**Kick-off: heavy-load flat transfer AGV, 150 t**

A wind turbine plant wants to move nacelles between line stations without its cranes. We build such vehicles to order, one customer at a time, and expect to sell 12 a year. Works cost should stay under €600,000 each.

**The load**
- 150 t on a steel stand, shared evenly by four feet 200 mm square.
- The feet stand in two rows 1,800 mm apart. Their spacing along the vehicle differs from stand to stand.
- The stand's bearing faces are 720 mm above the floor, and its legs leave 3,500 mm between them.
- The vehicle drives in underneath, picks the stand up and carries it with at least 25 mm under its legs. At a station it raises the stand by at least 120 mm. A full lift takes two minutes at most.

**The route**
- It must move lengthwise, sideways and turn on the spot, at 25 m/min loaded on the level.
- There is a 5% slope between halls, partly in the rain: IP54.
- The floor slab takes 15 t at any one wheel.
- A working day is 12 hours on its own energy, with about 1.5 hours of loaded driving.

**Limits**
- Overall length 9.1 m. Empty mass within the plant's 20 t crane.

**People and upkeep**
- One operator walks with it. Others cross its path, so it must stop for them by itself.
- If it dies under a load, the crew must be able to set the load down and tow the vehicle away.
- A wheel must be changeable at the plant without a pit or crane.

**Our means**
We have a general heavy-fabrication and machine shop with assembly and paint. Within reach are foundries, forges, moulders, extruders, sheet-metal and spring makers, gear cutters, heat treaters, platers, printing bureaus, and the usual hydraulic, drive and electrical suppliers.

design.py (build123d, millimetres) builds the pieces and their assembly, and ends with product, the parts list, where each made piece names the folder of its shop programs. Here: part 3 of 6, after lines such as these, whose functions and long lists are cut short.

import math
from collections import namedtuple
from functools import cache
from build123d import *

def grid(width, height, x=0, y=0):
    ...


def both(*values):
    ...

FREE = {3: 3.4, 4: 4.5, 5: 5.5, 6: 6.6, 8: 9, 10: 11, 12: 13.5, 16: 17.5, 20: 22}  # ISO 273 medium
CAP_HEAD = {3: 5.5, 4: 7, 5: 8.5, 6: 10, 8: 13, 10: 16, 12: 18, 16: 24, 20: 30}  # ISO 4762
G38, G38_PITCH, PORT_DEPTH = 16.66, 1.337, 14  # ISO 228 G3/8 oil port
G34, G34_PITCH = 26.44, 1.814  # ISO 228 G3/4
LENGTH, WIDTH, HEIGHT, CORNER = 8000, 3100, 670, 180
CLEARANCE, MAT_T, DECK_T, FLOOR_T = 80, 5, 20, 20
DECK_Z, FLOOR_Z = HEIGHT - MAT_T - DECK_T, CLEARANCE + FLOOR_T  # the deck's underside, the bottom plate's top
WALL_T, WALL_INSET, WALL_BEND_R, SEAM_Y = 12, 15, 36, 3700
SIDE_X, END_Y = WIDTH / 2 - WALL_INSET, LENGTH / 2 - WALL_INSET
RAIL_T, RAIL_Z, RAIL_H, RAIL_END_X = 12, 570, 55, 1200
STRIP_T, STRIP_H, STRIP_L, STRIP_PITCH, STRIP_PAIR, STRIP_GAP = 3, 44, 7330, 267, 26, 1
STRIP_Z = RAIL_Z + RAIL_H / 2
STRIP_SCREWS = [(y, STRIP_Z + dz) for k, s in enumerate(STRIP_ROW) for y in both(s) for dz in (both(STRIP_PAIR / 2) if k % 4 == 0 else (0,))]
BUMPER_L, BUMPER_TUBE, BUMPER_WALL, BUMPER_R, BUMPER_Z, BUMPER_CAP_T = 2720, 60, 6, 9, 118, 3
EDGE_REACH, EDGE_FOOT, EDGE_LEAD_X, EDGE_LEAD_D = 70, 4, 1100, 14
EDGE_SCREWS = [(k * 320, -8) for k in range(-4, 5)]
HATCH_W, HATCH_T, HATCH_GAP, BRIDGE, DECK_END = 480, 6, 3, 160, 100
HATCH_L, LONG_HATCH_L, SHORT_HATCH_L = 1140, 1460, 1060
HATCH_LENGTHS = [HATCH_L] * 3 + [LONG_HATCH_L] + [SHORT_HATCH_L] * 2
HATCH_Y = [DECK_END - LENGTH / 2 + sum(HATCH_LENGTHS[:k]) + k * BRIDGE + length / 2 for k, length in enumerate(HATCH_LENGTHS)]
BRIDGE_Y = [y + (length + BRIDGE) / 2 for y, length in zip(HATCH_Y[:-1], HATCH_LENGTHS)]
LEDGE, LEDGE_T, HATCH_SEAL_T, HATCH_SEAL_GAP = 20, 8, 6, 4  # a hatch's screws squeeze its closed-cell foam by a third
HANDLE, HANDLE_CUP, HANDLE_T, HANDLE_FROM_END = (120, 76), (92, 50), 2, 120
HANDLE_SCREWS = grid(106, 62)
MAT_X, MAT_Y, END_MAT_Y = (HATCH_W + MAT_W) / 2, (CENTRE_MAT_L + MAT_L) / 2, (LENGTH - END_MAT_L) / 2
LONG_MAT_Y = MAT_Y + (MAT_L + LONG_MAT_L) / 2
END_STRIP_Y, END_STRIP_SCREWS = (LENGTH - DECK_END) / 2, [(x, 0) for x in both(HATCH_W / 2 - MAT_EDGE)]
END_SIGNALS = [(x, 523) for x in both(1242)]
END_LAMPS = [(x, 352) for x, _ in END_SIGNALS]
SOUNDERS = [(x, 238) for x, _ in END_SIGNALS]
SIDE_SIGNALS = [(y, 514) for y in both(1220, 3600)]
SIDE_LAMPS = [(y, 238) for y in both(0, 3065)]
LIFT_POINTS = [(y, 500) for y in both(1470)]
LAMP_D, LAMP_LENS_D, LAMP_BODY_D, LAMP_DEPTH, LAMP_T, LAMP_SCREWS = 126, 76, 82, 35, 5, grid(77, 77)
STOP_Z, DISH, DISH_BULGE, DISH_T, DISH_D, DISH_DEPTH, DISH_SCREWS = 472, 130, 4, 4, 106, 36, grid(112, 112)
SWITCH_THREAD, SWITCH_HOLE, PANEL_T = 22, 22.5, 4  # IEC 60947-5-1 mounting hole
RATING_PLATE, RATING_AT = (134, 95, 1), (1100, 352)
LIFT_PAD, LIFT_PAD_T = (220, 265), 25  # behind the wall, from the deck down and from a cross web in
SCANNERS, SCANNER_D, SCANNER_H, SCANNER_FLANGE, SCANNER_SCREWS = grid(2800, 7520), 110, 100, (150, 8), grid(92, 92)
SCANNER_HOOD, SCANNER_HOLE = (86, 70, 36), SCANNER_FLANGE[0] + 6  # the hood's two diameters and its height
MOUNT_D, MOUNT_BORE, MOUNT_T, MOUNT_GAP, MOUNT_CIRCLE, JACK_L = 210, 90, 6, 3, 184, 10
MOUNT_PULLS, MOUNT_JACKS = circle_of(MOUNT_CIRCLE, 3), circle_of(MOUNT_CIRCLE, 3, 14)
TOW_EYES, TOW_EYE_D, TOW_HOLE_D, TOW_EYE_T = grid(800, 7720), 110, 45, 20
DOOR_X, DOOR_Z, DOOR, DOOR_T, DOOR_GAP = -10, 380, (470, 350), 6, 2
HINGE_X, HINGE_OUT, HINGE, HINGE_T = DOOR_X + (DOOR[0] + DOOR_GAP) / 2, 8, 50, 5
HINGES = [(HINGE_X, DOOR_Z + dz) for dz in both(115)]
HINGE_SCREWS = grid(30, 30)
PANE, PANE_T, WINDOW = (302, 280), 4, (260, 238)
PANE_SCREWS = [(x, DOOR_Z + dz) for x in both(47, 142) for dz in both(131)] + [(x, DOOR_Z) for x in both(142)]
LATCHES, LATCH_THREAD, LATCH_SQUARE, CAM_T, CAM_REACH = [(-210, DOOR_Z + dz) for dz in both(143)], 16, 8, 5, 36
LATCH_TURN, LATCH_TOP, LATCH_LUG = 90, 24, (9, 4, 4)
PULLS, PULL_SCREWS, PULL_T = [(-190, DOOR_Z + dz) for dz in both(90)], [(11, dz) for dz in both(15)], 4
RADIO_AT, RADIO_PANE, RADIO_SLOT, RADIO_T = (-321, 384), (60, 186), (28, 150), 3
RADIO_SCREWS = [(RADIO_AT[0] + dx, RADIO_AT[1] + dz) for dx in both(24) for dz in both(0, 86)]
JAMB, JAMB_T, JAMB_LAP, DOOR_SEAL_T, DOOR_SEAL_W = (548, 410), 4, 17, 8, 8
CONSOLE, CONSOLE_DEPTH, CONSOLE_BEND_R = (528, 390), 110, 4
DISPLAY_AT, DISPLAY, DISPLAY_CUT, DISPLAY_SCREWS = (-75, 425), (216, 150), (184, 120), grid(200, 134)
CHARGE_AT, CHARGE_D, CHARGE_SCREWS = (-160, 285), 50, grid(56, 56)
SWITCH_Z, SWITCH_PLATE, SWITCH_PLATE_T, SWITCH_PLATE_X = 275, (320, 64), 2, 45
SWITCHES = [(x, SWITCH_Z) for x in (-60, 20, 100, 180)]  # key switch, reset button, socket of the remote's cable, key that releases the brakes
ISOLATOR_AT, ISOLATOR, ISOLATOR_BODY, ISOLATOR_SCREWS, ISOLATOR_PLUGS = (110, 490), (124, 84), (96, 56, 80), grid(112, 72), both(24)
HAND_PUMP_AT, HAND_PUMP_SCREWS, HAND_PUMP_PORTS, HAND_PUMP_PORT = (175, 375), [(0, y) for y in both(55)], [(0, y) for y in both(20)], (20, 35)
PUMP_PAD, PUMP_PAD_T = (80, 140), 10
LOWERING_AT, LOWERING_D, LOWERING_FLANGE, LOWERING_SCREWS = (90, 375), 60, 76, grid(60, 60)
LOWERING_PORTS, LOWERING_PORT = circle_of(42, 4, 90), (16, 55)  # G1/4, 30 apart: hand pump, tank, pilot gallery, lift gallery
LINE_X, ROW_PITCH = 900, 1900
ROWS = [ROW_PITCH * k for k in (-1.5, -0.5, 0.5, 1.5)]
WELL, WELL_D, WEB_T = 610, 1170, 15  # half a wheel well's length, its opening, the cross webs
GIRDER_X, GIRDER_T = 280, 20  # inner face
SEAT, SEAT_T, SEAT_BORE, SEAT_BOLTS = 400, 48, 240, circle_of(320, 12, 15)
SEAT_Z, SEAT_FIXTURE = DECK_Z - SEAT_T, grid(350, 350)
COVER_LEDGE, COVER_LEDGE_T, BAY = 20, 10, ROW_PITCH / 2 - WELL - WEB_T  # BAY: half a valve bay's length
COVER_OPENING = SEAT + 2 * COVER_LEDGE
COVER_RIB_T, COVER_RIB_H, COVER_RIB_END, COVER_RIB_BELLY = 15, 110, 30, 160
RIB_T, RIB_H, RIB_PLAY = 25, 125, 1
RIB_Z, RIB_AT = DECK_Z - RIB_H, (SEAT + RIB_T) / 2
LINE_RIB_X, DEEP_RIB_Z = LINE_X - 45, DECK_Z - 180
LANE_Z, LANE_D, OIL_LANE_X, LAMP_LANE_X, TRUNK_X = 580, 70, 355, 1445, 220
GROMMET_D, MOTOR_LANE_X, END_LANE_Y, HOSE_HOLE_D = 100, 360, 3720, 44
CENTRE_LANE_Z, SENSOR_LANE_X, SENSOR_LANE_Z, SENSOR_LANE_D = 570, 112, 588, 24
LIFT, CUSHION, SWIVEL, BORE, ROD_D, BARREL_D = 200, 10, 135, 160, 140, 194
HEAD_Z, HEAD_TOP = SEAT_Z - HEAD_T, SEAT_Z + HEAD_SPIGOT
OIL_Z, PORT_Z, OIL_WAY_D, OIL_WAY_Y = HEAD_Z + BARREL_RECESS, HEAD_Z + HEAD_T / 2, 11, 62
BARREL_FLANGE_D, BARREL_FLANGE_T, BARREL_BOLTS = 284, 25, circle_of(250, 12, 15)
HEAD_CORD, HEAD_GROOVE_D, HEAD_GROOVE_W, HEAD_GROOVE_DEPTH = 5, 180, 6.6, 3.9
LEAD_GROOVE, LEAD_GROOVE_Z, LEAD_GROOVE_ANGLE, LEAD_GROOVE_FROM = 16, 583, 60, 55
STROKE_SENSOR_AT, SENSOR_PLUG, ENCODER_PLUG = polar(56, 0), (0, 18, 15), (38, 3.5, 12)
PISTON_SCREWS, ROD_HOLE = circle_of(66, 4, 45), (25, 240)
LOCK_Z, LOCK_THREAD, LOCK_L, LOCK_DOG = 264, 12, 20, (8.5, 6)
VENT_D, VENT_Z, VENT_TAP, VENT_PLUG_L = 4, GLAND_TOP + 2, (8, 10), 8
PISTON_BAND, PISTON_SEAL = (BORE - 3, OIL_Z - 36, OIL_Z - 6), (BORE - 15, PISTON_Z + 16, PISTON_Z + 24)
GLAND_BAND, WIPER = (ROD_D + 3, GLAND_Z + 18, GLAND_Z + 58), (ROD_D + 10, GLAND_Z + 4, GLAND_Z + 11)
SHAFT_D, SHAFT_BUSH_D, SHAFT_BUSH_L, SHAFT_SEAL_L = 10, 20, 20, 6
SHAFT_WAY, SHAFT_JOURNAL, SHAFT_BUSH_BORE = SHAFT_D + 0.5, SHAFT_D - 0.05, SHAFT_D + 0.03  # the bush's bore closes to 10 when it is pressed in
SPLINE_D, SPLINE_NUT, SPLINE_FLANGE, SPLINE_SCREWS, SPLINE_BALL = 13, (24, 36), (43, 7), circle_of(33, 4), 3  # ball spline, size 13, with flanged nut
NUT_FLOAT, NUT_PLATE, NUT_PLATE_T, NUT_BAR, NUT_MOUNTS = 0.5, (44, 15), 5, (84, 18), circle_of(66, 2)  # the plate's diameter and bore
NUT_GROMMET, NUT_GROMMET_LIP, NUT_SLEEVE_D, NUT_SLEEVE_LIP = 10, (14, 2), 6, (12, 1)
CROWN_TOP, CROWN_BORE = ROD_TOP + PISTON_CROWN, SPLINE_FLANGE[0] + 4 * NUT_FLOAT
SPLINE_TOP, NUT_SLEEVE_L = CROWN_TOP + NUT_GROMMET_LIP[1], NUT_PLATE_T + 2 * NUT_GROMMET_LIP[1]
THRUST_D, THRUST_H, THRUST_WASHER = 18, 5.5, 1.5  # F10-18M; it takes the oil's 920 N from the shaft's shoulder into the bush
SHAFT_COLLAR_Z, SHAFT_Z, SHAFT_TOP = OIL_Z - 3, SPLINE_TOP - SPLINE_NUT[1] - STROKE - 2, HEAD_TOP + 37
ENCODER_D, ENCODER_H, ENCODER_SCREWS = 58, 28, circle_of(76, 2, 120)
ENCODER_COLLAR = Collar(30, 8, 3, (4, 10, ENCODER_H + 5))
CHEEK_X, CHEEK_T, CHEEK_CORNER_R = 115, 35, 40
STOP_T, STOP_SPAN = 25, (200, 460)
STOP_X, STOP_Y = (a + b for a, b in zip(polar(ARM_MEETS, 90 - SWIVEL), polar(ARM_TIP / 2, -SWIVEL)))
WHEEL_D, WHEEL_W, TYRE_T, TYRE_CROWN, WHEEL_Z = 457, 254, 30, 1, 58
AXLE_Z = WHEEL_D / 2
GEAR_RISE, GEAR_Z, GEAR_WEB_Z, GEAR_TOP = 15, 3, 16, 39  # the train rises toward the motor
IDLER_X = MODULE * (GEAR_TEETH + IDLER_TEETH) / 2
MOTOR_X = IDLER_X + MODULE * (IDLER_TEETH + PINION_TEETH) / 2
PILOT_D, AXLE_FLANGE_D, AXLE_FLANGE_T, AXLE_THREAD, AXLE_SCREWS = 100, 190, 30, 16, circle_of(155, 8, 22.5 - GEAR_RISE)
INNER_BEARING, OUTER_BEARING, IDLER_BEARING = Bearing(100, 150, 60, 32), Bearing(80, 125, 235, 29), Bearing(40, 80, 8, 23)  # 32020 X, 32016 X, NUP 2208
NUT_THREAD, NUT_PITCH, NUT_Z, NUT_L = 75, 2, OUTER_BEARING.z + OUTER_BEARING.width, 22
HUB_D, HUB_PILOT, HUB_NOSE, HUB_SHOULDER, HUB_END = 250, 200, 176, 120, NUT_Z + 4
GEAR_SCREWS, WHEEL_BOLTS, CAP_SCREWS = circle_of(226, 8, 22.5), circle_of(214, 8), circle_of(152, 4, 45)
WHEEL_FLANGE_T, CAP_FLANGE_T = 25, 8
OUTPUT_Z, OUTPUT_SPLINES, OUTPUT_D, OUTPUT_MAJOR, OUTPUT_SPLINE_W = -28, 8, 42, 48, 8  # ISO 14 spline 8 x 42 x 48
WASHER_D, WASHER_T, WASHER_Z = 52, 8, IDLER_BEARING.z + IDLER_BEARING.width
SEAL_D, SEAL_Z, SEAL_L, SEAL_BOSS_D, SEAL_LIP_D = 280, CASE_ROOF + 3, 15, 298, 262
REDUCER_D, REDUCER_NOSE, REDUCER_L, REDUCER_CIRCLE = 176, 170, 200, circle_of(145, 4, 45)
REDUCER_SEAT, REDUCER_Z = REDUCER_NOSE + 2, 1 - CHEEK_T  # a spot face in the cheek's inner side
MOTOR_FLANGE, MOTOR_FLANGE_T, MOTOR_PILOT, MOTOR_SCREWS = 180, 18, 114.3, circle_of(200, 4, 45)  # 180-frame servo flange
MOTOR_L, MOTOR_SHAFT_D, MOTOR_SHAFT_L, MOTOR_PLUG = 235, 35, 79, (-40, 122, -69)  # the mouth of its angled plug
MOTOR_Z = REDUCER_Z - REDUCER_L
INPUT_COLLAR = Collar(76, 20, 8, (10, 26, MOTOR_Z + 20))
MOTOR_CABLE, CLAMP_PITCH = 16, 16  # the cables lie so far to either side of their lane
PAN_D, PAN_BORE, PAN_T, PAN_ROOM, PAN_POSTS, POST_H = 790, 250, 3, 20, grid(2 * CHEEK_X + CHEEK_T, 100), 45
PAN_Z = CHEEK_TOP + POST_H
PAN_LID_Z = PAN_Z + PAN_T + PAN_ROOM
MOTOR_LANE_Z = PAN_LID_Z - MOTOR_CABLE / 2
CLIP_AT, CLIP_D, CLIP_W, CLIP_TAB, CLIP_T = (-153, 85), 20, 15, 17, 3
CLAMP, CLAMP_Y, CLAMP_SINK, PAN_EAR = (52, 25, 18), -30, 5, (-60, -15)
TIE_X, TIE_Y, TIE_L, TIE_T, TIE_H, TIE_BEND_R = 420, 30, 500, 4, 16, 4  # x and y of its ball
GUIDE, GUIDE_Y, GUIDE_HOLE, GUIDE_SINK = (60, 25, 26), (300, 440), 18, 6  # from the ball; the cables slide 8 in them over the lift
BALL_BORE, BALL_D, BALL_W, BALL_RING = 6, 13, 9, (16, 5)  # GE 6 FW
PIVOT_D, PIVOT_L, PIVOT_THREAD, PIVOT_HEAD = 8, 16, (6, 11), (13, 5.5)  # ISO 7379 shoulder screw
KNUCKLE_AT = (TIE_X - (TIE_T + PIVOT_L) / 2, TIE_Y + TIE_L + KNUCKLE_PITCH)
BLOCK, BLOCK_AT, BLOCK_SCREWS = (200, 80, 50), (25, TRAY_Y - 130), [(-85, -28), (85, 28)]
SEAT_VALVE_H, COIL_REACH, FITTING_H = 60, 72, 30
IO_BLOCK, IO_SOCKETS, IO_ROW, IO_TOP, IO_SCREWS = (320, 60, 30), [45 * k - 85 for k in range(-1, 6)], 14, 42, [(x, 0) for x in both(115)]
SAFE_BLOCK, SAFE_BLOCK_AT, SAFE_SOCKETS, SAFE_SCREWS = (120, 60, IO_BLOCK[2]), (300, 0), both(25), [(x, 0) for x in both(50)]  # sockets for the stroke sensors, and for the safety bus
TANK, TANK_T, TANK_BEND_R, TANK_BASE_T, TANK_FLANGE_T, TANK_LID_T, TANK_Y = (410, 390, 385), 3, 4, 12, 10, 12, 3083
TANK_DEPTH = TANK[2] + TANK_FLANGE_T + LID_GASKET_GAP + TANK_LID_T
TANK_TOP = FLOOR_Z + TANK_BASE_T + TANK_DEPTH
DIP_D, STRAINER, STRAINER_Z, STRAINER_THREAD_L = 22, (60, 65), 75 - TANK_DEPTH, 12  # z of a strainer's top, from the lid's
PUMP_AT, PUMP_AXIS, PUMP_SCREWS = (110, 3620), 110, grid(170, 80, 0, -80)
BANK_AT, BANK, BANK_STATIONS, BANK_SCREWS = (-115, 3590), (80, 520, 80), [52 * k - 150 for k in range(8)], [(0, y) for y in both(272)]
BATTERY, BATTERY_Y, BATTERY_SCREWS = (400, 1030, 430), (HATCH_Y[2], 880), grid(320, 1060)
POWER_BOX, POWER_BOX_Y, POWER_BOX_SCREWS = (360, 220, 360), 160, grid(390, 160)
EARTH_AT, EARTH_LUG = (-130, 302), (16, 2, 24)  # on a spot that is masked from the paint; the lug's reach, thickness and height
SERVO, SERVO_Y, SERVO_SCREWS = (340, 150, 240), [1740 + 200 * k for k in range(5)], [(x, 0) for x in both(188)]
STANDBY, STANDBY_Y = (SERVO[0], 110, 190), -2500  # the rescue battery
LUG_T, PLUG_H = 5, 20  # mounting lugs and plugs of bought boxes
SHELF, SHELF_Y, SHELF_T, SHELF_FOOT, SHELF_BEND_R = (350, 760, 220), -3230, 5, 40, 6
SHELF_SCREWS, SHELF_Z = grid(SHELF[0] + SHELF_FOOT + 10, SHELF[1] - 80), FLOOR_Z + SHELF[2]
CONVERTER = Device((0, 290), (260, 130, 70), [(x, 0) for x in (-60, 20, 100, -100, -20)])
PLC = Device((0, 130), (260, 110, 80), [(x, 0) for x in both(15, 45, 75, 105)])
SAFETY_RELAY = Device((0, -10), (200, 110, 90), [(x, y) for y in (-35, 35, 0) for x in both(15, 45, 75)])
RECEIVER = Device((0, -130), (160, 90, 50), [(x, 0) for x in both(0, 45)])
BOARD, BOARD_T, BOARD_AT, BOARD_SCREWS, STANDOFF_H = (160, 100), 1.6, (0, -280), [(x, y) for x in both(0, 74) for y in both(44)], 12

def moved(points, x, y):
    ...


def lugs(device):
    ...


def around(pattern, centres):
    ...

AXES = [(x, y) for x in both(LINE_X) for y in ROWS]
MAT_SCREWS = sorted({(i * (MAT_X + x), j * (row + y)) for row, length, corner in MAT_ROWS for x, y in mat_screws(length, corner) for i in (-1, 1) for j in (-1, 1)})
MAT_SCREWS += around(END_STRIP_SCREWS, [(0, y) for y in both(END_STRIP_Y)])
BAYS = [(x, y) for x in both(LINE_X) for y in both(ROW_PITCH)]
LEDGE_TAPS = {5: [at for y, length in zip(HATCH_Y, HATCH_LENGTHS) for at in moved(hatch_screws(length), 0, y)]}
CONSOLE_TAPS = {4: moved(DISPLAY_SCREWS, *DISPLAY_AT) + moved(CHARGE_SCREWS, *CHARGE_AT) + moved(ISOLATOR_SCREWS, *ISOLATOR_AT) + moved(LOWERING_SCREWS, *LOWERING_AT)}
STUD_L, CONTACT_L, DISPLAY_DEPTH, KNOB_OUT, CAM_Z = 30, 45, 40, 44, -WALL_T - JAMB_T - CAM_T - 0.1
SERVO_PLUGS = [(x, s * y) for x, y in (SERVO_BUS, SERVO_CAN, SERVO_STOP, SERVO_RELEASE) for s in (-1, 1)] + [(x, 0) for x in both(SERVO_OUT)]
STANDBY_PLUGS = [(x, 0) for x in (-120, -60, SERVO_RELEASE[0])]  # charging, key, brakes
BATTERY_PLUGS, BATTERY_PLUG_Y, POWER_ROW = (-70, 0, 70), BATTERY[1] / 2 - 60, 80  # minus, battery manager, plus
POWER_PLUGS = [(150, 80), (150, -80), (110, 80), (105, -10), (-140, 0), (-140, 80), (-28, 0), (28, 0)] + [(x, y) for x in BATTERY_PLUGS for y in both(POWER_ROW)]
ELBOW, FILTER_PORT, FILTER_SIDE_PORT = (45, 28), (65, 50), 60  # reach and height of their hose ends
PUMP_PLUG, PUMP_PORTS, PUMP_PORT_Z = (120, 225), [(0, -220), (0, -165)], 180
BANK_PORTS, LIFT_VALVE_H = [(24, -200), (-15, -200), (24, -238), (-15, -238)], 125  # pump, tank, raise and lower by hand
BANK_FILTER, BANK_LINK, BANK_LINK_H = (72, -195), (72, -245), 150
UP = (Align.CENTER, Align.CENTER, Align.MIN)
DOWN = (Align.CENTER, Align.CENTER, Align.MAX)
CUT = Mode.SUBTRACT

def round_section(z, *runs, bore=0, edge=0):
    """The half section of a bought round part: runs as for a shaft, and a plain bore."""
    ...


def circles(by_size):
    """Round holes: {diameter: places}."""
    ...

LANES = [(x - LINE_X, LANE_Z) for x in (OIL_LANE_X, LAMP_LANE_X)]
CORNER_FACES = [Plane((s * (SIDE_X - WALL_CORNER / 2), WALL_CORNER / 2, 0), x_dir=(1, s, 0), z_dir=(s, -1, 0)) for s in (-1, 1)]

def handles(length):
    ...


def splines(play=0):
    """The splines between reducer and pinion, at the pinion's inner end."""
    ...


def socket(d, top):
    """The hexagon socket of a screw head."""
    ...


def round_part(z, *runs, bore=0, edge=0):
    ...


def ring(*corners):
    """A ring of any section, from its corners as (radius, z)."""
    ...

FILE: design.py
def make_latch_knob():
    """Its wing points up when the latch is shut."""
    reach, wide, high = LATCH_LUG
    with BuildPart() as knob:
        revolve(round_section(CAM_Z + CAM_T, (10.9, LATCH_TOP + 0.1), (21, LATCH_TOP + 3)), Axis.Z)
        with Locations((0, 0, CAM_Z)):
            Box(LATCH_SQUARE, LATCH_SQUARE, CAM_T, align=UP)
            Cylinder(2.5, 10, align=UP, mode=CUT)
        with Locations((reach / 2, 0, LATCH_TOP - high)):
            Box(reach, wide, high + 1, align=UP)
        with BuildSketch(Plane.YZ) as wing:
            Polygon((-16, LATCH_TOP + 1), (22, LATCH_TOP + 1), (22, LATCH_TOP + 8), (2, KNOB_OUT), (-16, KNOB_OUT), align=None)
            fillet(wing.vertices(), 4)
        extrude(amount=3, both=True)
    return knob.part


def make_latch_cam():
    """Its ramps draw the door onto its seal"""
    wide, ramp, rise = 24, 10, 3
    with BuildPart() as cam:
        with BuildSketch():
            SlotCenterPoint(((wide / 2 - CAM_REACH) / 2, 0), (0, 0), wide)
        extrude(amount=CAM_T)
        face = cam.faces().sort_by(Axis.Z)[-1]
        chamfer(face.edges(), ramp, rise, reference=face)
        Cylinder(LATCH_THREAD / 2, CAM_T, align=UP)
        Box(LATCH_SQUARE + 0.2, LATCH_SQUARE + 0.2, CAM_T, align=UP, mode=CUT)
    return cam.part


def make_display():
    with BuildPart() as display:
        with BuildSketch():
            RectangleRounded(*DISPLAY, 6)
            add(circles({FREE[4]: DISPLAY_SCREWS}), mode=CUT)
        extrude(amount=6)
        with BuildSketch():
            RectangleRounded(*DISPLAY_CUT, 2)
        extrude(amount=-DISPLAY_DEPTH)
        with Locations((0, 0, 6)):
            Box(156, 90, 1, align=DOWN, mode=CUT)
    return display.part


def make_charging_socket():
    with BuildPart() as inlet:
        with BuildSketch():
            RectangleRounded(72, 72, 6)
            add(circles({FREE[4]: CHARGE_SCREWS}), mode=CUT)
        extrude(amount=6)
        revolve(round_section(-DISPLAY_DEPTH, (CHARGE_D, 0), (60, 34), edge=2), Axis.Z)
    return inlet.part


def make_isolator():
    with BuildPart() as switch:
        with BuildSketch():
            RectangleRounded(*ISOLATOR, 6)
            add(circles({FREE[4]: ISOLATOR_SCREWS}), mode=CUT)
        extrude(amount=6)
        with BuildSketch():
            RectangleRounded(*ISOLATOR_BODY[:2], 4)
        extrude(amount=-ISOLATOR_BODY[2])
        extrude(circles({34: [(x, 0) for x in ISOLATOR_PLUGS]}), -ISOLATOR_BODY[2] - PLUG_H)
        Cylinder(28, 16, align=UP)
        Box(14, 70, 44, align=UP)
    return switch.part


def make_lowering_valve():
    with BuildPart() as valve:
        with BuildSketch():
            RectangleRounded(LOWERING_FLANGE, LOWERING_FLANGE, 6)
            add(circles({FREE[4]: LOWERING_SCREWS}), mode=CUT)
        extrude(amount=6)
        revolve(round_section(-DISPLAY_DEPTH, (LOWERING_D, 0), (20, 30), edge=1), Axis.Z)
        extrude(circles({LOWERING_PORT[0]: LOWERING_PORTS}), -LOWERING_PORT[1])
        with Locations((0, 15, 30)):
            Box(12, 50, 10, align=UP)
    return valve.part


def make_scanner():
    """Its flange lies on the mount, and its hood, with the turning mirror, stands out under it; z points down."""
    (d, t), (root, tip, high) = SCANNER_FLANGE, SCANNER_HOOD
    with BuildPart() as scanner:
        revolve(round_section(-SCANNER_H - PLUG_H, (15, -SCANNER_H), (SCANNER_D, -t), (d, 0), edge=1), Axis.Z)
        Cone(root / 2, tip / 2, high, align=UP)
        extrude(circles({6: SCANNER_SCREWS}), -t, mode=CUT)
    return scanner.part


def make_jack_screw():
    with BuildPart() as screw:
        revolve(round_section(-JACK_L, (6, 0), edge=0.6), Axis.Z)
        extrude(socket(5, 0), -3.5, mode=CUT)
    return screw.part


def make_antenna():
    with BuildPart() as antenna:
        Box(RADIO_SLOT[0] - 8, RADIO_SLOT[1] - 16, 10, align=DOWN)
    return antenna.part


def make_grommet(hole, length):
    return round_part(-length, (hole + 0.8, 0), (hole + 12, 3), bore=hole - 7)


def make_lock_screw():
    with BuildPart() as screw:
        revolve(round_section(-LOCK_L, (LOCK_DOG[0], LOCK_DOG[1] - LOCK_L), (LOCK_THREAD, 0), edge=0.5), Axis.Z)
        extrude(socket(10, 0), -5, mode=CUT)
    return screw.part


def make_earth_lug():
    reach, t, high = EARTH_LUG
    with BuildPart() as lug:
        with BuildSketch():
            SlotCenterPoint((reach / 2 - 2, 0), (0, 0), 17)
            Circle(4.2, mode=CUT)
        extrude(amount=t)
        with Locations((reach, 0)):
            Cylinder(4, high, align=UP)
    return lug.part


def make_cable_clamp():
    """Presses the motor cables to the pan's lid, where their spiral begins; z = 0 lies against the lid."""
    with BuildPart() as clamp:
        Box(*CLAMP, align=UP)
        with Locations((0, 0, CLAMP[2])):
            CounterBoreHole(FREE[5] / 2, CAP_HEAD[5] / 2 + 0.5, CLAMP_SINK)
        with BuildSketch(Plane.XZ):
            with Locations(*[(x, 0) for x in both(CLAMP_PITCH)]):
                SlotCenterToCenter(MOTOR_CABLE, MOTOR_CABLE, rotation=90)
        extrude(amount=CLAMP[1], both=True, mode=CUT)
    return clamp.part


def make_cable_guide():
    """z = 0 lies against a finger of the tie arm."""
    with BuildPart() as guide:
        Box(*GUIDE, align=UP)
        with Locations((0, 0, GUIDE[2])):
            CounterBoreHole(FREE[6] / 2, CAP_HEAD[6] / 2 + 0.5, GUIDE_SINK)
        with Locations(*[(x, 0, GUIDE[2] / 2) for x in both(CLAMP_PITCH)]):
            Cylinder(GUIDE_HOLE / 2, GUIDE[1], rotation=(90, 0, 0), mode=CUT)
    return guide.part


def make_tie_ball():
    with BuildPart() as ball:
        Sphere(BALL_D / 2 - 0.02)
        Box(BALL_D, BALL_D, BALL_W, mode=Mode.INTERSECT)
        Hole(BALL_BORE / 2)
    return ball.part


def make_ball_ring():
    with BuildPart() as seat:
        Cylinder(BALL_RING[0] / 2 + 0.01, BALL_RING[1])
        Sphere(BALL_D / 2 + 0.02, mode=CUT)
    return seat.part


def make_pivot_screw():
    (thread, length), (head, high) = PIVOT_THREAD, PIVOT_HEAD
    with BuildPart() as screw:
        revolve(round_section(-PIVOT_L - length, (thread, -PIVOT_L), (PIVOT_D - 0.04, 0), (head, high)), Axis.Z)
        extrude(socket(6.5, high), -3.3, mode=CUT)
    return screw.part


def make_pivot_nut():
    with BuildPart() as nut:
        with BuildSketch():
            RegularPolygon(5, 6, major_radius=False)
            Circle(PIVOT_THREAD[0] / 2, mode=CUT)
        extrude(amount=5.2)
        revolve(round_section(5.2, (9, 7), bore=PIVOT_THREAD[0]), Axis.Z)
    return nut.part


def make_pan_clip():
    """Holds a motor cable under the pan, where its spiral ends."""
    with BuildPart() as clip:
        with Locations((0, 0, CLIP_D / 2 + 0.1)):
            Cylinder(CLIP_D / 2, CLIP_W, rotation=(0, 90, 0))
        Box(CLIP_W, CLIP_TAB + 7, CLIP_T, align=(Align.CENTER, Align.MIN, Align.MIN))
        with Locations((0, 0, CLIP_D / 2 + 0.1)):
            Cylinder(MOTOR_CABLE / 2 + 0.3, CLIP_W, rotation=(0, 90, 0), mode=CUT)
        with Locations((0, CLIP_TAB)):
            Hole(FREE[4] / 2)
    return clip.part


def make_pan_post():
    with BuildPart() as post:
        with BuildSketch():
            RegularPolygon(6.5, 6, major_radius=False)
        extrude(amount=POST_H)
        Cylinder(3, 10, align=DOWN)
        with Locations((0, 0, POST_H)):
            Hole(3, 14)
    return post.part


def ball_rows(d, low, high):
    with BuildPart() as rows:
        with Locations(*[(x, 0, low) for x in both(SPLINE_D / 2 + 0.5)]):
            Cylinder(d / 2, high - low, align=UP)
    return rows.part


def make_sensor_shaft():
    """The ball spline's shaft: the piston slides along it, and turns the steering encoder by it."""
    with BuildPart() as shaft:
        revolve(round_section(SHAFT_Z, (SPLINE_D, SHAFT_COLLAR_Z - THRUST_H), (SHAFT_JOURNAL, SHAFT_TOP), edge=0.5), Axis.Z)
        add(ball_rows(SPLINE_BALL + 0.04, SHAFT_Z, SPLINE_TOP + 3), mode=CUT)
    return shaft.part


def make_spline_nut():
    (d, length), (flange, t) = SPLINE_NUT, SPLINE_FLANGE
    with BuildPart() as nut:
        revolve(round_section(SPLINE_TOP - length, (d - 0.02, SPLINE_TOP - t), (flange, SPLINE_TOP), bore=SPLINE_D + 0.1, edge=0.5), Axis.Z)
        add(ball_rows(SPLINE_BALL, SPLINE_TOP - length, SPLINE_TOP))
        extrude(circles({FREE[4]: SPLINE_SCREWS}), SPLINE_TOP, mode=CUT)
    return nut.part


def make_nut_grommet():
    """z = 0 is the back of its lip; two of them meet in each hole of the nut plate."""
    return round_part(-NUT_PLATE_T / 2, (NUT_GROMMET + 0.3, 0), NUT_GROMMET_LIP, bore=NUT_SLEEVE_D)


def make_nut_sleeve():
    return round_part(-NUT_SLEEVE_L, (NUT_SLEEVE_D, 0), NUT_SLEEVE_LIP, bore=4.2)


def make_thrust_race():
    return round_part(-THRUST_H, (THRUST_D - 0.2, THRUST_WASHER - THRUST_H), (THRUST_D - 2, -THRUST_WASHER), bore=SHAFT_D)


def make_thrust_washer():
    return round_part(-THRUST_WASHER, (THRUST_D, 0), bore=SHAFT_D + 0.2)


def make_o_ring(bore, cord):
    with BuildPart() as o_ring:
        Torus((bore + cord) / 2, cord / 2)
    return o_ring.part


def make_piston_seal():
    d, low, high = PISTON_SEAL
    return ring((d / 2, low + 0.2), (BORE / 2 - 0.2, low + 0.2), (BORE / 2 + 1.3, (low + high) / 2), (BORE / 2 - 0.2, high - 0.2), (d / 2, high - 0.2))


def make_wiper():
    d, low, high = WIPER
    return ring((ROD_D / 2 - 0.6, low + 0.5), (d / 2, low + 0.5), (d / 2, high - 0.5), (ROD_D / 2 + 1.5, high - 0.5))


def make_encoder():
    with BuildPart() as encoder:
        revolve(round_section(0, (ENCODER_D, ENCODER_H), bore=22.1), Axis.Z)
        with BuildSketch():
            SlotCenterPoint((0, 0), ENCODER_SCREWS[0], 12)
            add(circles({FREE[4]: ENCODER_SCREWS, 22.1: [(0, 0)]}), mode=CUT)
        extrude(amount=3)
        with Locations(Rot(0, 0, LEAD_GROOVE_ANGLE) * Pos(ENCODER_PLUG) * Rot(0, 90, 0)):
            Cylinder(4, 12, align=DOWN)
        with Locations((0, 0, 8)):
            Cylinder(22.1, 8, align=UP, mode=CUT)
    return encoder.part


def with_collar(section, collar):
    """A hub with its clamping collar slit, and the screw's hole across the slit."""
    x, y, z = collar.at
    with BuildPart() as hub:
        revolve(section, Axis.Z)
        with Locations((0, collar.d / 2, z)):
            Box(1.5, collar.d, collar.length, mode=CUT)
        with Locations(Plane(collar.at, z_dir=(1, 0, 0))):
            Cylinder(CAP_HEAD[collar.screw] / 2 + 0.3, collar.d, align=UP, mode=CUT)
            Cylinder(FREE[collar.screw] / 2, x, align=DOWN, mode=CUT)
            Cylinder(collar.screw / 2, collar.d, align=DOWN, mode=CUT)
    return hub.part


def make_encoder_hub():
    return with_collar(round_section(0.5, (22, 8.1), (44, 15.9), (22, ENCODER_H + 1), (ENCODER_COLLAR.d, ENCODER_H + 1 + ENCODER_COLLAR.length), bore=SHAFT_JOURNAL), ENCODER_COLLAR)


def screwed_in(thread, flats, hexagon, *runs, bore=0):
    """A part with a male pipe thread under z = 0 and a hexagon above it."""
    with BuildPart() as part:
        revolve(round_section(2 - PORT_DEPTH, (thread, 0), *runs), Axis.Z)
        with BuildSketch():
            RegularPolygon(flats / 2, 6, major_radius=False)
        extrude(amount=hexagon)
        if bore:
            Hole(bore / 2)
    return part.part


def make_stroke_sensor():
    with BuildPart() as sensor:
        add(screwed_in(G38, 22, 8, (20, 30)))
        with Locations(Plane(SENSOR_PLUG, z_dir=(0, 1, 0))):
            Cylinder(5, SENSOR_PLUG[1], align=DOWN)
    return sensor.part


def make_seat_valve():
    with BuildPart() as valve:
        Box(36, 36, SEAT_VALVE_H, align=UP)
        Cylinder(G38 / 2, PORT_DEPTH - 2, align=DOWN)
        with Locations(Plane((0, 0, SEAT_VALVE_H / 2), z_dir=(0, 1, 0))):
            Cylinder(16, COIL_REACH, align=UP)
        with Locations((0, 0, SEAT_VALVE_H)):
            Hole(G38 / 2, PORT_DEPTH)
            Hole(4)
    return valve.part


def make_accumulator_valve():
    """Oil can always leave the accumulator through it; the test coupling takes a gauge or a bleed hose."""
    with BuildPart() as valve:
        add(make_seat_valve())
        with Locations(Plane((0, -18, SEAT_VALVE_H - 20), z_dir=(0, -1, 0))):
            Cylinder(9, 32, align=UP)
    return valve.part


def make_accumulator():
    with BuildPart() as vessel:
        with Locations((0, 0, 18)):
            Cylinder(75, 140, align=UP)
        fillet(vessel.edges().filter_by(GeomType.CIRCLE), 55)
        add(screwed_in(G38, 30, 14, (28, 172)))
        Hole(4, 30)
    return vessel.part

def bearing_rings(bearing):
    """Cone with its rollers, and cup, of a tapered roller bearing; z = 0 is the cone's back."""
    big, small, w = bearing.outer / 2 - 5, bearing.outer / 2 - 13, bearing.width
    race = lambda z: big + (small - big) * z / w
    cone = ring((bearing.bore / 2 + 1, 0), (big, 0), (race(w - 1), w - 1), (bearing.bore / 2, w - 1), (bearing.bore / 2, 1))
    cup = ring((race(8) + 0.03, 8), (bearing.outer / 2, 8), (bearing.outer / 2, w - 1), (bearing.outer / 2 - 1, w), (small + 0.03, w))
    return cone, cup


def make_idler_inner_ring():
    return round_part(0, (54, 4), (66, IDLER_BEARING.width - 4), (54, IDLER_BEARING.width), bore=IDLER_BEARING.bore)


def make_idler_outer_ring():
    w = IDLER_BEARING.width
    return ring((31, 0), (IDLER_BEARING.outer / 2 - 1, 0), (IDLER_BEARING.outer / 2, 1), (IDLER_BEARING.outer / 2, w), (31, w), (31, w - 3.95), (33.03, w - 3.95), (33.03, 3.95), (31, 3.95))


def make_locknut():
    with BuildPart() as nut:
        revolve(round_section(0, (98, NUT_L), bore=NUT_THREAD, edge=2), Axis.Z)
        with PolarLocations(49, 4):
            Box(7, 8, NUT_L, align=UP, mode=CUT)
    return nut.part


def make_hub_seal():
    out, lip = SEAL_D / 2 + 0.3, HUB_D / 2
    return ring((out - 4, 0), (out, 0), (out, SEAL_L), (lip + 2, SEAL_L), (lip - 0.8, 5), (lip + 2, 3), (lip + 5, SEAL_L - 4), (out - 4, SEAL_L - 4))


def make_wheel_core():
    rim, inside, far, face = AXLE_Z - TYRE_T, 175, WHEEL_Z + WHEEL_W, HUB_SHOULDER + WHEEL_FLANGE_T
    with BuildPart() as core:
        add(ring((HUB_NOSE / 2 + 1, HUB_SHOULDER), (128, HUB_SHOULDER), (inside, HUB_SHOULDER + 40), (inside + 4, WHEEL_Z), (rim, WHEEL_Z), (rim, far), (inside + 4, far), (inside, HUB_SHOULDER + 72), (125, face),
                 (HUB_NOSE / 2, face), (HUB_NOSE / 2, HUB_SHOULDER + 1)))
        with Locations(*WHEEL_BOLTS):
            Hole(FREE[16] / 2)
    return core.part


def make_tyre():
    """Its tread is crowned, which eases its edges as it steers."""
    rim, far = AXLE_Z - TYRE_T, WHEEL_Z + WHEEL_W
    shoulders = (AXLE_Z - TYRE_CROWN, WHEEL_Z + 3), (AXLE_Z - TYRE_CROWN, far - 3)
    with BuildPart() as tyre:
        with BuildSketch(Plane.XZ) as section:
            with BuildLine():
                ThreePointArc(shoulders[0], (AXLE_Z, WHEEL_Z + WHEEL_W / 2), shoulders[1])
                Polyline(shoulders[1], (rim, far), (rim, WHEEL_Z), shoulders[0])
            make_face()
            fillet(section.vertices().group_by(Axis.X)[-1], 6)
        revolve(axis=Axis.Z)
    return tyre.part


def make_reducer():
    """Ring gear housing and motor adapter; z as for the wheel drive."""
    face = REDUCER_Z
    with BuildPart() as housing:
        revolve(round_section(MOTOR_Z, (REDUCER_D, face - 20), (REDUCER_NOSE, face), (PILOT_D - 0.04, face + 5), edge=1), Axis.Z)
        with BuildSketch(Plane.XY.offset(MOTOR_Z)):
            RectangleRounded(MOTOR_FLANGE, MOTOR_FLANGE, 12)
        extrude(amount=30)
        revolve(round_section(MOTOR_Z, (MOTOR_PILOT, MOTOR_Z + 5), (INPUT_COLLAR.d + 4, MOTOR_Z + 32), (60.1, face - 100), (130, face - 50), (60.1, face + 5)), Axis.Z, mode=CUT)
        with Locations(Plane(INPUT_COLLAR.at, z_dir=(1, 0, 0))):  # the key reaches the clamping screw here
            Cylinder(7, MOTOR_FLANGE, align=UP, mode=CUT)
        with Locations(*[(*at, face) for at in REDUCER_CIRCLE]):
            Cylinder(6, 24, align=DOWN, mode=CUT)
        with Locations(*[(*at, MOTOR_Z) for at in MOTOR_SCREWS]):
            Cylinder(6, 30, align=UP, mode=CUT)
    return housing.part


def make_reducer_output():
    """Planet carrier and splined output shaft."""
    with BuildPart() as output:
        revolve(round_section(REDUCER_Z - 80, (128, REDUCER_Z - 50.1), (60, OUTPUT_Z), (OUTPUT_D - 0.02, WASHER_Z - 1)), Axis.Z)
        extrude(splines(0.04), WASHER_Z - 1 - OUTPUT_Z)
        with Locations((0, 0, WASHER_Z - 1)):
            Cylinder(5, 22, align=DOWN, mode=CUT)
        with Locations((0, 0, REDUCER_Z - 80)):
            Cylinder(15.05, 20, align=UP, mode=CUT)
    return output.part


def make_reducer_input():
    """Clamping hub and sun shaft."""
    with BuildPart() as sun:
        add(with_collar(round_section(MOTOR_Z + 10, (INPUT_COLLAR.d, MOTOR_Z + 10 + INPUT_COLLAR.length), (60, REDUCER_Z - 99.9), (128, REDUCER_Z - 80.1), (30, REDUCER_Z - 61)), INPUT_COLLAR))
        with Locations((0, 0, MOTOR_Z)):
            Cylinder(MOTOR_SHAFT_D / 2, MOTOR_SHAFT_L + 2, align=UP, mode=CUT)
    return sun.part


def make_motor():
    """Flange, stator, brake housing and encoder cap; z = 0 is the flange's face."""
    with BuildPart() as motor:
        with BuildSketch():
            RectangleRounded(MOTOR_FLANGE, MOTOR_FLANGE, 12)
            add(circles({FREE[12]: MOTOR_SCREWS}), mode=CUT)
        extrude(amount=-MOTOR_FLANGE_T)
        with BuildSketch():
            RegularPolygon(MOTOR_FLANGE / 2 - 2, 8, major_radius=False, rotation=22.5)
        extrude(amount=-160)
        revolve(round_section(-MOTOR_L, (110, 30 - MOTOR_L), (166, 0), (MOTOR_PILOT - 0.04, 3), edge=2), Axis.Z)
        with Locations(Plane((0, 0, MOTOR_PLUG[2]), z_dir=(0, 1, 0))):
            Cylinder(14, MOTOR_PLUG[1], align=UP)
        with Locations(Plane(MOTOR_PLUG, z_dir=(1, 0, 0))):
            Cylinder(16, 16 - MOTOR_PLUG[0], align=UP)
        revolve(round_section(14 - MOTOR_L, (52, -198), (MOTOR_SHAFT_D + 0.1, -190), (122, -172), (MOTOR_SHAFT_D + 0.1, -140), (101, -34), (MOTOR_SHAFT_D + 0.1, 3)), Axis.Z, mode=CUT)
    return motor.part


def make_rotor():
    """Encoder disc, brake disc, magnets and shaft."""
    return round_part(16 - MOTOR_L, (50, -198.1), (MOTOR_SHAFT_D, -188), (120, -174), (MOTOR_SHAFT_D, -138), (100, -34.1), (MOTOR_SHAFT_D, MOTOR_SHAFT_L))


def cabinet(size, screws, screw, plugs, plug_d=18):
    """A closed box that stands on a base with lugs, with its plugs on top."""
    base = [max(s, 2 * max(p[k] for p in screws) + 2.5 * screw) for k, s in enumerate(size[:2])]
    with BuildPart() as box:
        with BuildSketch():
            RectangleRounded(*size[:2], 6)
        extrude(amount=size[2])
        with BuildSketch():
            RectangleRounded(*base, 6)
            add(circles({FREE[screw]: screws}), mode=CUT)
        extrude(amount=LUG_T)
        if plugs:
            extrude(circles({plug_d: plugs}), size[2] + PLUG_H)
    return box.part


def make_device(device):
    return cabinet(device.size, lugs(device), 5, device.plugs)


def make_servo_drive():
    with BuildPart() as drive:
        add(cabinet(SERVO, SERVO_SCREWS, 8, SERVO_PLUGS, 34))
        with Locations(*[(0, y, 20) for y in both(SERVO[1] / 2)]):
            with GridLocations(30, 0, 10, 1):
                Box(18, 24, SERVO[2] - 40, align=UP, mode=CUT)
    return drive.part


def make_battery():
    with BuildPart() as battery:
        add(cabinet(BATTERY, BATTERY_SCREWS, 12, [(x, BATTERY_PLUG_Y) for x in BATTERY_PLUGS], 34))
        with Locations(*[Pos(*at, BATTERY[2] + 8) * Rot(0, 90, 0) for at in grid(280, 700)]):  # lifting eyes
            Cylinder(22, 8)
            Cylinder(10, 8, mode=CUT)
    return battery.part


def make_power_box():
    return cabinet(POWER_BOX, POWER_BOX_SCREWS, 8, POWER_PLUGS, 34)


def make_rescue_battery():
    return cabinet(STANDBY, SERVO_SCREWS, 8, STANDBY_PLUGS, 26)


def socket_block(size, screws, sockets):
    with BuildPart() as block:
        with BuildSketch():
            RectangleRounded(*size[:2], 8)
            add(circles({FREE[5]: screws}), mode=CUT)
        extrude(amount=size[2])
        extrude(circles({15: [(s * x, -s * IO_ROW) for s in (-1, 1) for x in sockets]}), IO_TOP)
    return block.part


def make_io_block():
    return socket_block(IO_BLOCK, IO_SCREWS, IO_SOCKETS)


def make_safety_block():
    return socket_block(SAFE_BLOCK, SAFE_SCREWS, SAFE_SOCKETS)


def make_suction_elbow():
    with BuildPart() as elbow:
        revolve(round_section(STRAINER_Z - STRAINER_THREAD_L, (DIP_D, -TANK_LID_T), (G34, 0), (44, 50)), Axis.Z)
        with Locations(Plane((0, 0, ELBOW[1]), z_dir=(0, 1, 0))):
            Cylinder(17, ELBOW[0], align=UP)
            Cylinder(9, ELBOW[0], align=UP, mode=CUT)
        with Locations((0, 0, ELBOW[1])):
            Cylinder(9, TANK[2] + 50, align=DOWN, mode=CUT)
    return elbow.part


def make_strainer():
    """z = 0 is its top."""
    d, length = STRAINER
    with BuildPart() as strainer:
        revolve(round_section(-length, (d, 0), edge=2), Axis.Z)
        revolve(round_section(2 - length, (d - 4, -STRAINER_THREAD_L), (DIP_D, 0)), Axis.Z, mode=CUT)
    return strainer.part


def make_return_filter():
    with BuildPart() as housing:
        revolve(round_section(60 - TANK_DEPTH, (DIP_D, -TANK_LID_T), (G34, 0), (40, 8), (90, 95), edge=0), Axis.Z)
        with Locations(Plane((0, 0, FILTER_PORT[1]), z_dir=(0, 1, 0))):
            Cylinder(14, FILTER_PORT[0], align=UP)
            Cylinder(7, FILTER_PORT[0], align=UP, mode=CUT)
        with Locations(Plane((0, 0, FILTER_PORT[1]), z_dir=(-1, 0, 0))):  # for the lowering valve's tank line
            Cylinder(9, FILTER_SIDE_PORT, align=UP)
            Cylinder(3, FILTER_SIDE_PORT, align=UP, mode=CUT)
        with Locations((0, 0, FILTER_PORT[1])):
            Cylinder(7, TANK[2] + 50, align=DOWN, mode=CUT)
    return housing.part


def make_hand_pump():
    with BuildPart() as pump:
        add(cabinet((60, 80, 50), HAND_PUMP_SCREWS, 8, []))
        extrude(circles({HAND_PUMP_PORT[0]: HAND_PUMP_PORTS}), -HAND_PUMP_PORT[1])
        with Locations((0, 0, 50)):  # the socket for its lever, which is worked through the open door
            Cylinder(14, 50, align=UP)
            Cylinder(10, 50, align=UP, mode=CUT)
    return pump.part


def make_pump_motor():
    """Along y, on its feet; the pump is at -y."""
    with BuildPart() as motor:
        with BuildSketch(Plane.XZ.offset(-240)):
            with Locations((0, PUMP_AXIS)):
                RegularPolygon(MOTOR_FLANGE / 2, 8, major_radius=False, rotation=22.5)
        extrude(amount=270)
        with Locations((0, -80, PUMP_AXIS)):
            Cylinder(65, 100, rotation=(90, 0, 0))
        add(cabinet((110, 100, PUMP_AXIS), moved(PUMP_SCREWS, 0, 80), 10, []).moved(Pos(0, -80)))
        with Locations((0, PUMP_PLUG[0], PUMP_AXIS)):
            Cylinder(16, PUMP_PLUG[1] - PUMP_AXIS, align=UP)
    return motor.part


def make_gear_pump():
    with BuildPart() as pump:
        with BuildSketch(Plane.XZ.offset(130)):
            with Locations((0, PUMP_AXIS)):
                RectangleRounded(110, 100, 20)
        extrude(amount=120)
        with Locations(*[(*at, PUMP_AXIS) for at in PUMP_PORTS]):
            Cylinder(19, PUMP_PORT_Z - PUMP_AXIS, align=UP)
    return pump.part


def make_valve_bank():
    """At each station a pilot check sandwich lies under a proportional valve with two solenoids, on an ISO 4401-03 face."""
    with BuildPart() as manifold:
        add(cabinet(BANK, BANK_SCREWS, 8, BANK_PORTS, 26))
        with Locations(*[Plane((-BANK[0] / 2, y, BANK[2] / 2), z_dir=(-1, 0, 0)) for y in BANK_STATIONS]):
            Cylinder(11, PLUG_H, align=UP)
        with Locations(*[(0, y, BANK[2]) for y in BANK_STATIONS]):
            Box(90, 46, 40, align=UP)
            Box(70, 46, LIFT_VALVE_H - PLUG_H, align=UP)
            Cylinder(9, LIFT_VALVE_H, align=UP)
            with Locations((0, 0, 64)):
                Cylinder(21, 204, rotation=(0, 90, 0))
        with Locations((BANK[0] / 2, -BANK[1] / 2 + 2, 10)):  # a side block with the pressure filter and the front link valve
            Box(64, 100, BANK[2] - 15, align=Align.MIN)
        for at, d, high in ((BANK_FILTER, 56, 200), (BANK_LINK, 22, BANK_LINK_H)):
            with Locations((*at, 20)):
                Cylinder(d / 2, high - 20, align=UP)
    return manifold.part


# ================================================================ where the copies stand
HERE, HALF_TURN, FLIP = Pos(), Rot(0, 0, 180), Rot(180, 0, 0)
PAIR = (HERE, HALF_TURN)
ACROSS, ALONG = Plane.XZ.location, Plane.YZ.location  # plates on edge
END_WALLS = [turn * Pos(0, -END_Y) for turn in PAIR]  # rear, front
ENDS = [wall * ACROSS for wall in END_WALLS]  # outer faces: along the wall, height, outward
SIDES = [turn * Pos(SIDE_X, 0) * ALONG for turn in PAIR]  # right, left
REAR = ENDS[0]
CONSOLE_FACE = REAR * Pos(0, 0, PANEL_T - WALL_T - JAMB_T - CONSOLE_DEPTH)
STOPS = [wall * face.location * Pos(0, STOP_Z) for wall in END_WALLS for face in CORNER_FACES] + [side * Pos(0, STOP_Z) for side in SIDES]
WELLS = [Pos(x, y) * PAIR[x < 0] for x, y in AXES]  # +x is outboard
UNITS = [Pos(x, y) * PAIR[ROWS.index(y) % 2] for x, y in AXES]  # +y faces the valve bay
WEB_SEATS = (Pos(0, -WELL) * ACROSS, Pos(0, WELL + WEB_T) * ACROSS)  # at a well's two ends
BAY_END = [ROWS.index(y) % 2 == (x < 0) for x, y in AXES]  # which of them the valve bay lies at
RIB_WAYS = [turn * Pos(-RIB_T / 2, 0) * ALONG for turn in PAIR[::-1]]  # a rib that runs toward -y, and one toward +y
END_RIBS = [Pos(x, 0) * rib for x in both(LINE_RIB_X) for rib in RIB_WAYS]  # rear and front, left and then right
CHEEK = Pos(CHEEK_X + CHEEK_T, 0, AXLE_Z) * ALONG * Rot(0, 0, GEAR_RISE)
DRIVES = [unit * turn * CHEEK for unit in UNITS for turn in PAIR]
TRAYS = [Pos(x, y, CLEARANCE) for x, y in BAYS]
HATCHES = [Pos(0, y, DECK_Z + HATCH_SEAL_GAP) for y in HATCH_Y]
HANDLES = [lid * Pos(*at, HATCH_T) for lid, length in zip(HATCHES, HATCH_LENGTHS) for at in handles(length)]
LID, SHELF_TOP, BLOCK_FOOT = Pos(0, TANK_Y, TANK_TOP), Pos(0, SHELF_Y, SHELF_Z), Pos(*BLOCK_AT, CLEARANCE)
BLOCK_ENDS = [BLOCK_FOOT * Plane((s * BLOCK[0] / 2, 0, BLOCK[2] / 2), z_dir=(s, 0, 0)).location for s in (-1, 1)]
BANK_FOOT, PUMP_FOOT, BOARD_FOOT = Pos(*BANK_AT, FLOOR_Z), Pos(*PUMP_AT, FLOOR_Z), SHELF_TOP * Pos(*BOARD_AT, STANDOFF_H)
BATTERIES = [Pos(0, y, FLOOR_Z) * turn for y, turn in zip(BATTERY_Y, PAIR)]
DEVICES = {"Converter": CONVERTER, "Controller": PLC, "Safety relay": SAFETY_RELAY, "Radio receiver": RECEIVER}
MAT_Z = HEIGHT - MAT_T


def on(frames, places, z=0, turn=HERE):
    """Each of the places, at height z, in each of the frames."""
    return [frame * Pos(*at, z) * turn for frame in frames for at in places]


def each(frames, *places):
    return [frame * place for frame in frames for place in places or (HERE,)]


def of_length(places, length):
    return [place for place, own in zip(places, HATCH_LENGTHS) if own == length]


MIDDLE, MOTOR_AXIS, IDLER_AXIS = [(0, 0)], [(MOTOR_X, 0)], [(IDLER_X, 0)]
SIGNAL_LAMPS, WORK_LAMPS = on(ENDS, END_SIGNALS) + on(SIDES, SIDE_SIGNALS), on(ENDS, END_LAMPS) + on(SIDES, SIDE_LAMPS)
EDGES = on(ENDS, [(0, BUMPER_Z)], BUMPER_TUBE)
SCANNER_SEATS = [Pos(x, y, CLEARANCE - MOUNT_GAP) * PAIR[x < 0] * FLIP for x, y in SCANNERS]
COVERS = on([HERE], around([(0, y) for y in both(COVER_OPENING / 4)], BAYS), DECK_Z)
PANS, PAN_LIDS, TIES = on(UNITS, MIDDLE, PAN_Z), on(UNITS, MIDDLE, PAN_LID_Z), on(UNITS, [(TIE_X, TIE_Y)], MOTOR_LANE_Z)
CLIPS = each(PANS, *[turn * Pos(CLIP_AT) * Rot(0, 0, 90) * FLIP for turn in PAIR])
KNUCKLES, SAFE_BLOCKS = on(UNITS, [KNUCKLE_AT], MOTOR_LANE_Z), on(TRAYS, [SAFE_BLOCK_AT])
PLACES = {
    # frame
    "Deck": [Pos(0, 0, DECK_Z)],
    "Bottom plate": [Pos(0, 0, CLEARANCE)],
    "Tow eye": on([HERE], TOW_EYES, FLOOR_Z),
    "Hatch ledge": [Pos(0, 0, DECK_Z - LEDGE_T)],
    "Bay ledge": on([HERE], BAYS, DECK_Z - COVER_LEDGE_T),
    "Bay rib": on([HERE], around([(x - RIB_T / 2, 0) for x in both(RIB_AT)], BAYS), 0, ALONG),
    "Girder": each(PAIR, Pos(GIRDER_X, 0) * ALONG),
    "Diaphragm": [Pos(0, y + WEB_T / 2) * ACROSS for y in BRIDGE_Y],
    "Cross web": [well * WEB_SEATS[end] for well, end in zip(WELLS, BAY_END)],
    "Arch web": [well * WEB_SEATS[not end] for well, end in zip(WELLS, BAY_END)],
    "Cross rib": each(WELLS, *[Pos(0, y + RIB_T / 2) * ACROSS for y in both(RIB_AT)]),
    "Long rib": each(WELLS, *[Pos(x - RIB_T / 2, 0) * ALONG for x in both(RIB_AT)]),
    "Well rib": each(on(WELLS, [(LINE_RIB_X - LINE_X, 0)]), *RIB_WAYS),
    "Centre rib": [Pos(x - RIB_T / 2, 0) * ALONG for x in both(LINE_RIB_X)],
    "End rib": END_RIBS,
    "Cylinder seat": on(WELLS, MIDDLE, SEAT_Z, FLIP),
    "Swivel stop": each(UNITS, Pos(STOP_X - STOP_T, 0) * ALONG, Pos(-STOP_X, 0) * ALONG),
    "Tie bracket": on(KNUCKLES, MIDDLE, PIVOT_L / 2),
    "Side wall": on(SIDES, MIDDLE, -WALL_T),
    "Rear wall": END_WALLS[:1],
    "Front wall": END_WALLS[1:],
    "Side rail": SIDES,
    "Corner rail": on(END_WALLS, MIDDLE, STRIP_Z)[:1] + on(END_WALLS, MIDDLE, STRIP_Z, Rot(0, 180, 0))[:1] + on(END_WALLS, MIDDLE, STRIP_Z)[1:] + on(END_WALLS, MIDDLE, STRIP_Z, Rot(0, 180, 0))[1:],
    "Lifting boss": on(SIDES, LIFT_POINTS, -WALL_T),
    "Lifting pad": each(SIDES, Pos(LIFT_POINTS[0][0], 0, -WALL_T) * Rot(0, 180, 0), Pos(LIFT_POINTS[1][0], 0, -WALL_T - LIFT_PAD_T)),
    "Bumper carrier": each(EDGES, Pos(0, 0, -BUMPER_TUBE / 2)),
    "Bumper cap": each(EDGES, *[Pos(0, 0, -BUMPER_TUBE / 2) * turn * Pos(BUMPER_L / 2 - BUMPER_CAP_T, 0) * ALONG for turn in PAIR]),
    "Door jamb": [REAR * Pos(0, 0, -WALL_T - JAMB_T)],
    "Console": [CONSOLE_FACE * Pos(0, 0, -PANEL_T)],
    "Pump pad": on([CONSOLE_FACE], [HAND_PUMP_AT], -PANEL_T - PUMP_PAD_T),
    "Grommet": [turn * Pos(GIRDER_X, y, z) * HALF_TURN * ALONG for turn in PAIR for ys, z in ((ROW_PITCH, MOTOR_LANE_Z), (END_LANE_Y, LANE_Z)) for y in both(ys)],
    "End grommet": on(END_RIBS[::2], [(END_LANE_Y, LANE_Z)], RIB_T),
    "Well grommet": on(UNITS, [(MOTOR_LANE_X, WELL + WEB_T)], MOTOR_LANE_Z, HALF_TURN * ACROSS),
    "Sensor grommet": on(UNITS, [(SENSOR_LANE_X, y) for y in (RIB_AT + RIB_T / 2, WELL + WEB_T)], SENSOR_LANE_Z, HALF_TURN * ACROSS),
    "Web grommet": each(WELLS, *[Pos(x, y, z) * turn * ACROSS for y, turn in zip(both(WELL), PAIR[::-1]) for x, z in LANES]),
    "Rib grommet": each(WELLS, *[Pos(x, y, z) * turn * ACROSS for y, turn in zip(both(RIB_AT + RIB_T / 2), PAIR) for x, z in LANES]),
    "Trunk grommet": [Pos(x, y - WEB_T / 2, LANE_Z) * ACROSS for y in BRIDGE_Y for x in both(TRUNK_X)],
    "Centre grommet": [Pos(0, y - WEB_T / 2, CENTRE_LANE_Z) * ACROSS for y in BRIDGE_Y],
    "Lead grommet": on(ENDS, [(EDGE_LEAD_X, BUMPER_Z)], -WALL_T, FLIP),
    # deck covering
    "Access plug": on(UNITS, MIDDLE, DECK_Z),
    "Bay cover": COVERS,
    "Cover rib": on(COVERS, [(0, y + COVER_RIB_T / 2) for y in both(COVER_OPENING / 8)], 0, ACROSS),
    "End mat": [turn * Pos(0, 0, HEIGHT - MAT_T / 2) * over * Pos(MAT_X, END_MAT_Y, -MAT_T / 2) for turn in PAIR for over in (HERE, FLIP)],
    **{name: on(PAIR, [(MAT_X, y) for y in both(row)], MAT_Z) for name, row in (("Long mat", LONG_MAT_Y), ("Mat", MAT_Y), ("Centre mat", 0))},
    "Mat screw": on([HERE], MAT_SCREWS, HEIGHT),
    "Bridge mat": [Pos(0, y, MAT_Z) for y in BRIDGE_Y],
    "End strip": [Pos(0, y, MAT_Z) for y in both(END_STRIP_Y)],
    **{name: of_length(HATCHES, length) for name, length in (("Hatch", HATCH_L), ("Long hatch", LONG_HATCH_L), ("Short hatch", SHORT_HATCH_L))},
    **{name: on(of_length(HATCHES, length), MIDDLE, -HATCH_SEAL_GAP) for name, length in (("Hatch seal", HATCH_L), ("Long hatch seal", LONG_HATCH_L), ("Short hatch seal", SHORT_HATCH_L))},
    "Hatch handle": HANDLES,
    "Handle screw": on(HANDLES, HANDLE_SCREWS, HANDLE_T),
    "Hatch screw": on([HERE], LEDGE_TAPS[5], DECK_Z + HATCH_SEAL_GAP + HATCH_T),
    # wall fittings
    "Side strip": each(SIDES, Pos(0, 0, RAIL_T), Pos(0, 2 * STRIP_Z, RAIL_T) * HALF_TURN),
    "Strip screw": on(SIDES, STRIP_SCREWS, RAIL_T + STRIP_T),
    "Contact edge": EDGES,
    "Edge screw": on(EDGES, EDGE_SCREWS, EDGE_FOOT),
    "Signal lamp": SIGNAL_LAMPS,
    "Lamp nut": on(SIGNAL_LAMPS, MIDDLE, -WALL_T, FLIP),
    "Work lamp": WORK_LAMPS,
    "Lamp lens": WORK_LAMPS,
    "Lamp screw": on(WORK_LAMPS, LAMP_SCREWS, LAMP_T),
    "Sounder": on(ENDS, SOUNDERS),
    "Stop dish": STOPS,
    "Dish screw": on(STOPS, DISH_SCREWS, DISH_T),
    "Stop button": on(STOPS, MIDDLE, -DISH_DEPTH),
    "Contact block": on(STOPS, MIDDLE, -DISH_DEPTH - PANEL_T) + on([CONSOLE_FACE], SWITCHES, -PANEL_T),
    "Rating plate": on([REAR], [RATING_AT]),
    "Radio pane": [REAR],
    "Radio screw": on([REAR], RADIO_SCREWS, RADIO_T),
    "Antenna": on([REAR], [RADIO_AT]),
    "Scanner": SCANNER_SEATS,
    "Scanner screw": on(SCANNER_SEATS, SCANNER_SCREWS, MOUNT_T),
    "Scanner mount": SCANNER_SEATS,
    "Mount screw": on(SCANNER_SEATS, MOUNT_PULLS, MOUNT_T),
    "Jack screw": on(SCANNER_SEATS, MOUNT_JACKS, JACK_L - MOUNT_GAP),
    # door and console
    "Door": on([REAR], MIDDLE, -DOOR_T),
    "Door seal": on([REAR], [(DOOR_X, DOOR_Z)], -DOOR_T - DOOR_SEAL_T),
    "Door pane": [REAR],
    "Pane screw": on([REAR], PANE_SCREWS, PANE_T),
    "Door pull": on([REAR], PULLS),
    "Pull screw": on([REAR], around(PULL_SCREWS, PULLS), PULL_T),
    "Door leaf": on([REAR], HINGES),
    "Wall leaf": on([REAR], HINGES),

    "Door leaf screw": on([REAR], around(HINGE_SCREWS[:2], HINGES), HINGE_T),
    "Wall leaf screw": on([REAR], around(HINGE_SCREWS[2:], HINGES), HINGE_T),
    "Latch body": on([REAR], LATCHES[:1], 0, Rot(0, 0, -LATCH_TURN)) + on([REAR], LATCHES[1:]),
    "Latch knob": on([REAR], LATCHES),
    "Latch nut": on([REAR], LATCHES, -DOOR_T, FLIP),
    "Latch cam": on([REAR], LATCHES, CAM_Z),
    "Cam screw": on([REAR], LATCHES, CAM_Z, FLIP),
    "Display": on([CONSOLE_FACE], [DISPLAY_AT]),
    "Charging socket": on([CONSOLE_FACE], [CHARGE_AT]),
    "Console screw": on([CONSOLE_FACE], CONSOLE_TAPS[4], 6),
    "Switch plate": [CONSOLE_FACE],
    "Console switch": on([CONSOLE_FACE], SWITCHES, SWITCH_PLATE_T),
    "Isolator": on([CONSOLE_FACE], [ISOLATOR_AT]),
    "Lowering valve": on([CONSOLE_FACE], [LOWERING_AT]),
    "Hand pump": on([CONSOLE_FACE], [HAND_PUMP_AT]),
    "Hand pump screw": on([CONSOLE_FACE], moved(HAND_PUMP_SCREWS, *HAND_PUMP_AT), LUG_T),
    # lift cylinders
    **{name: UNITS for name in ("Cylinder head", "Barrel", "Barrel flange", "Gland", "Piston", "Rod", "Sensor shaft", "Spline nut", "Shaft bush", "Piston band", "Gland band", "Piston seal", "Wiper")},
    "Head screw": on(UNITS, SEAT_BOLTS, HEAD_Z, FLIP),
    "Barrel screw": on(UNITS, BARREL_BOLTS, OIL_Z - BARREL_FLANGE_T, FLIP),
    "Head ring": on(UNITS, MIDDLE, OIL_Z + HEAD_GROOVE_DEPTH / 2),
    "Gland screw": each(UNITS, *[turn * Pos(0, -BARREL_D / 2, LOCK_Z) * ACROSS for turn in PAIR]),
    "Vent plug": each(UNITS, Pos(BARREL_D / 2 - 0.2, 0, VENT_Z) * ALONG),
    "Piston screw": on(UNITS, PISTON_SCREWS, CROWN_TOP),
    "Spline screw": on(UNITS, SPLINE_SCREWS, SPLINE_TOP - SPLINE_FLANGE[1], FLIP),
    "Nut plate": on(UNITS, MIDDLE, SPLINE_TOP),
    "Nut grommet": each(UNITS, *on([HERE], NUT_MOUNTS, SPLINE_TOP, FLIP), *on([HERE], NUT_MOUNTS, SPLINE_TOP + NUT_PLATE_T)),
    "Nut sleeve": on(UNITS, NUT_MOUNTS, CROWN_TOP + NUT_SLEEVE_L),
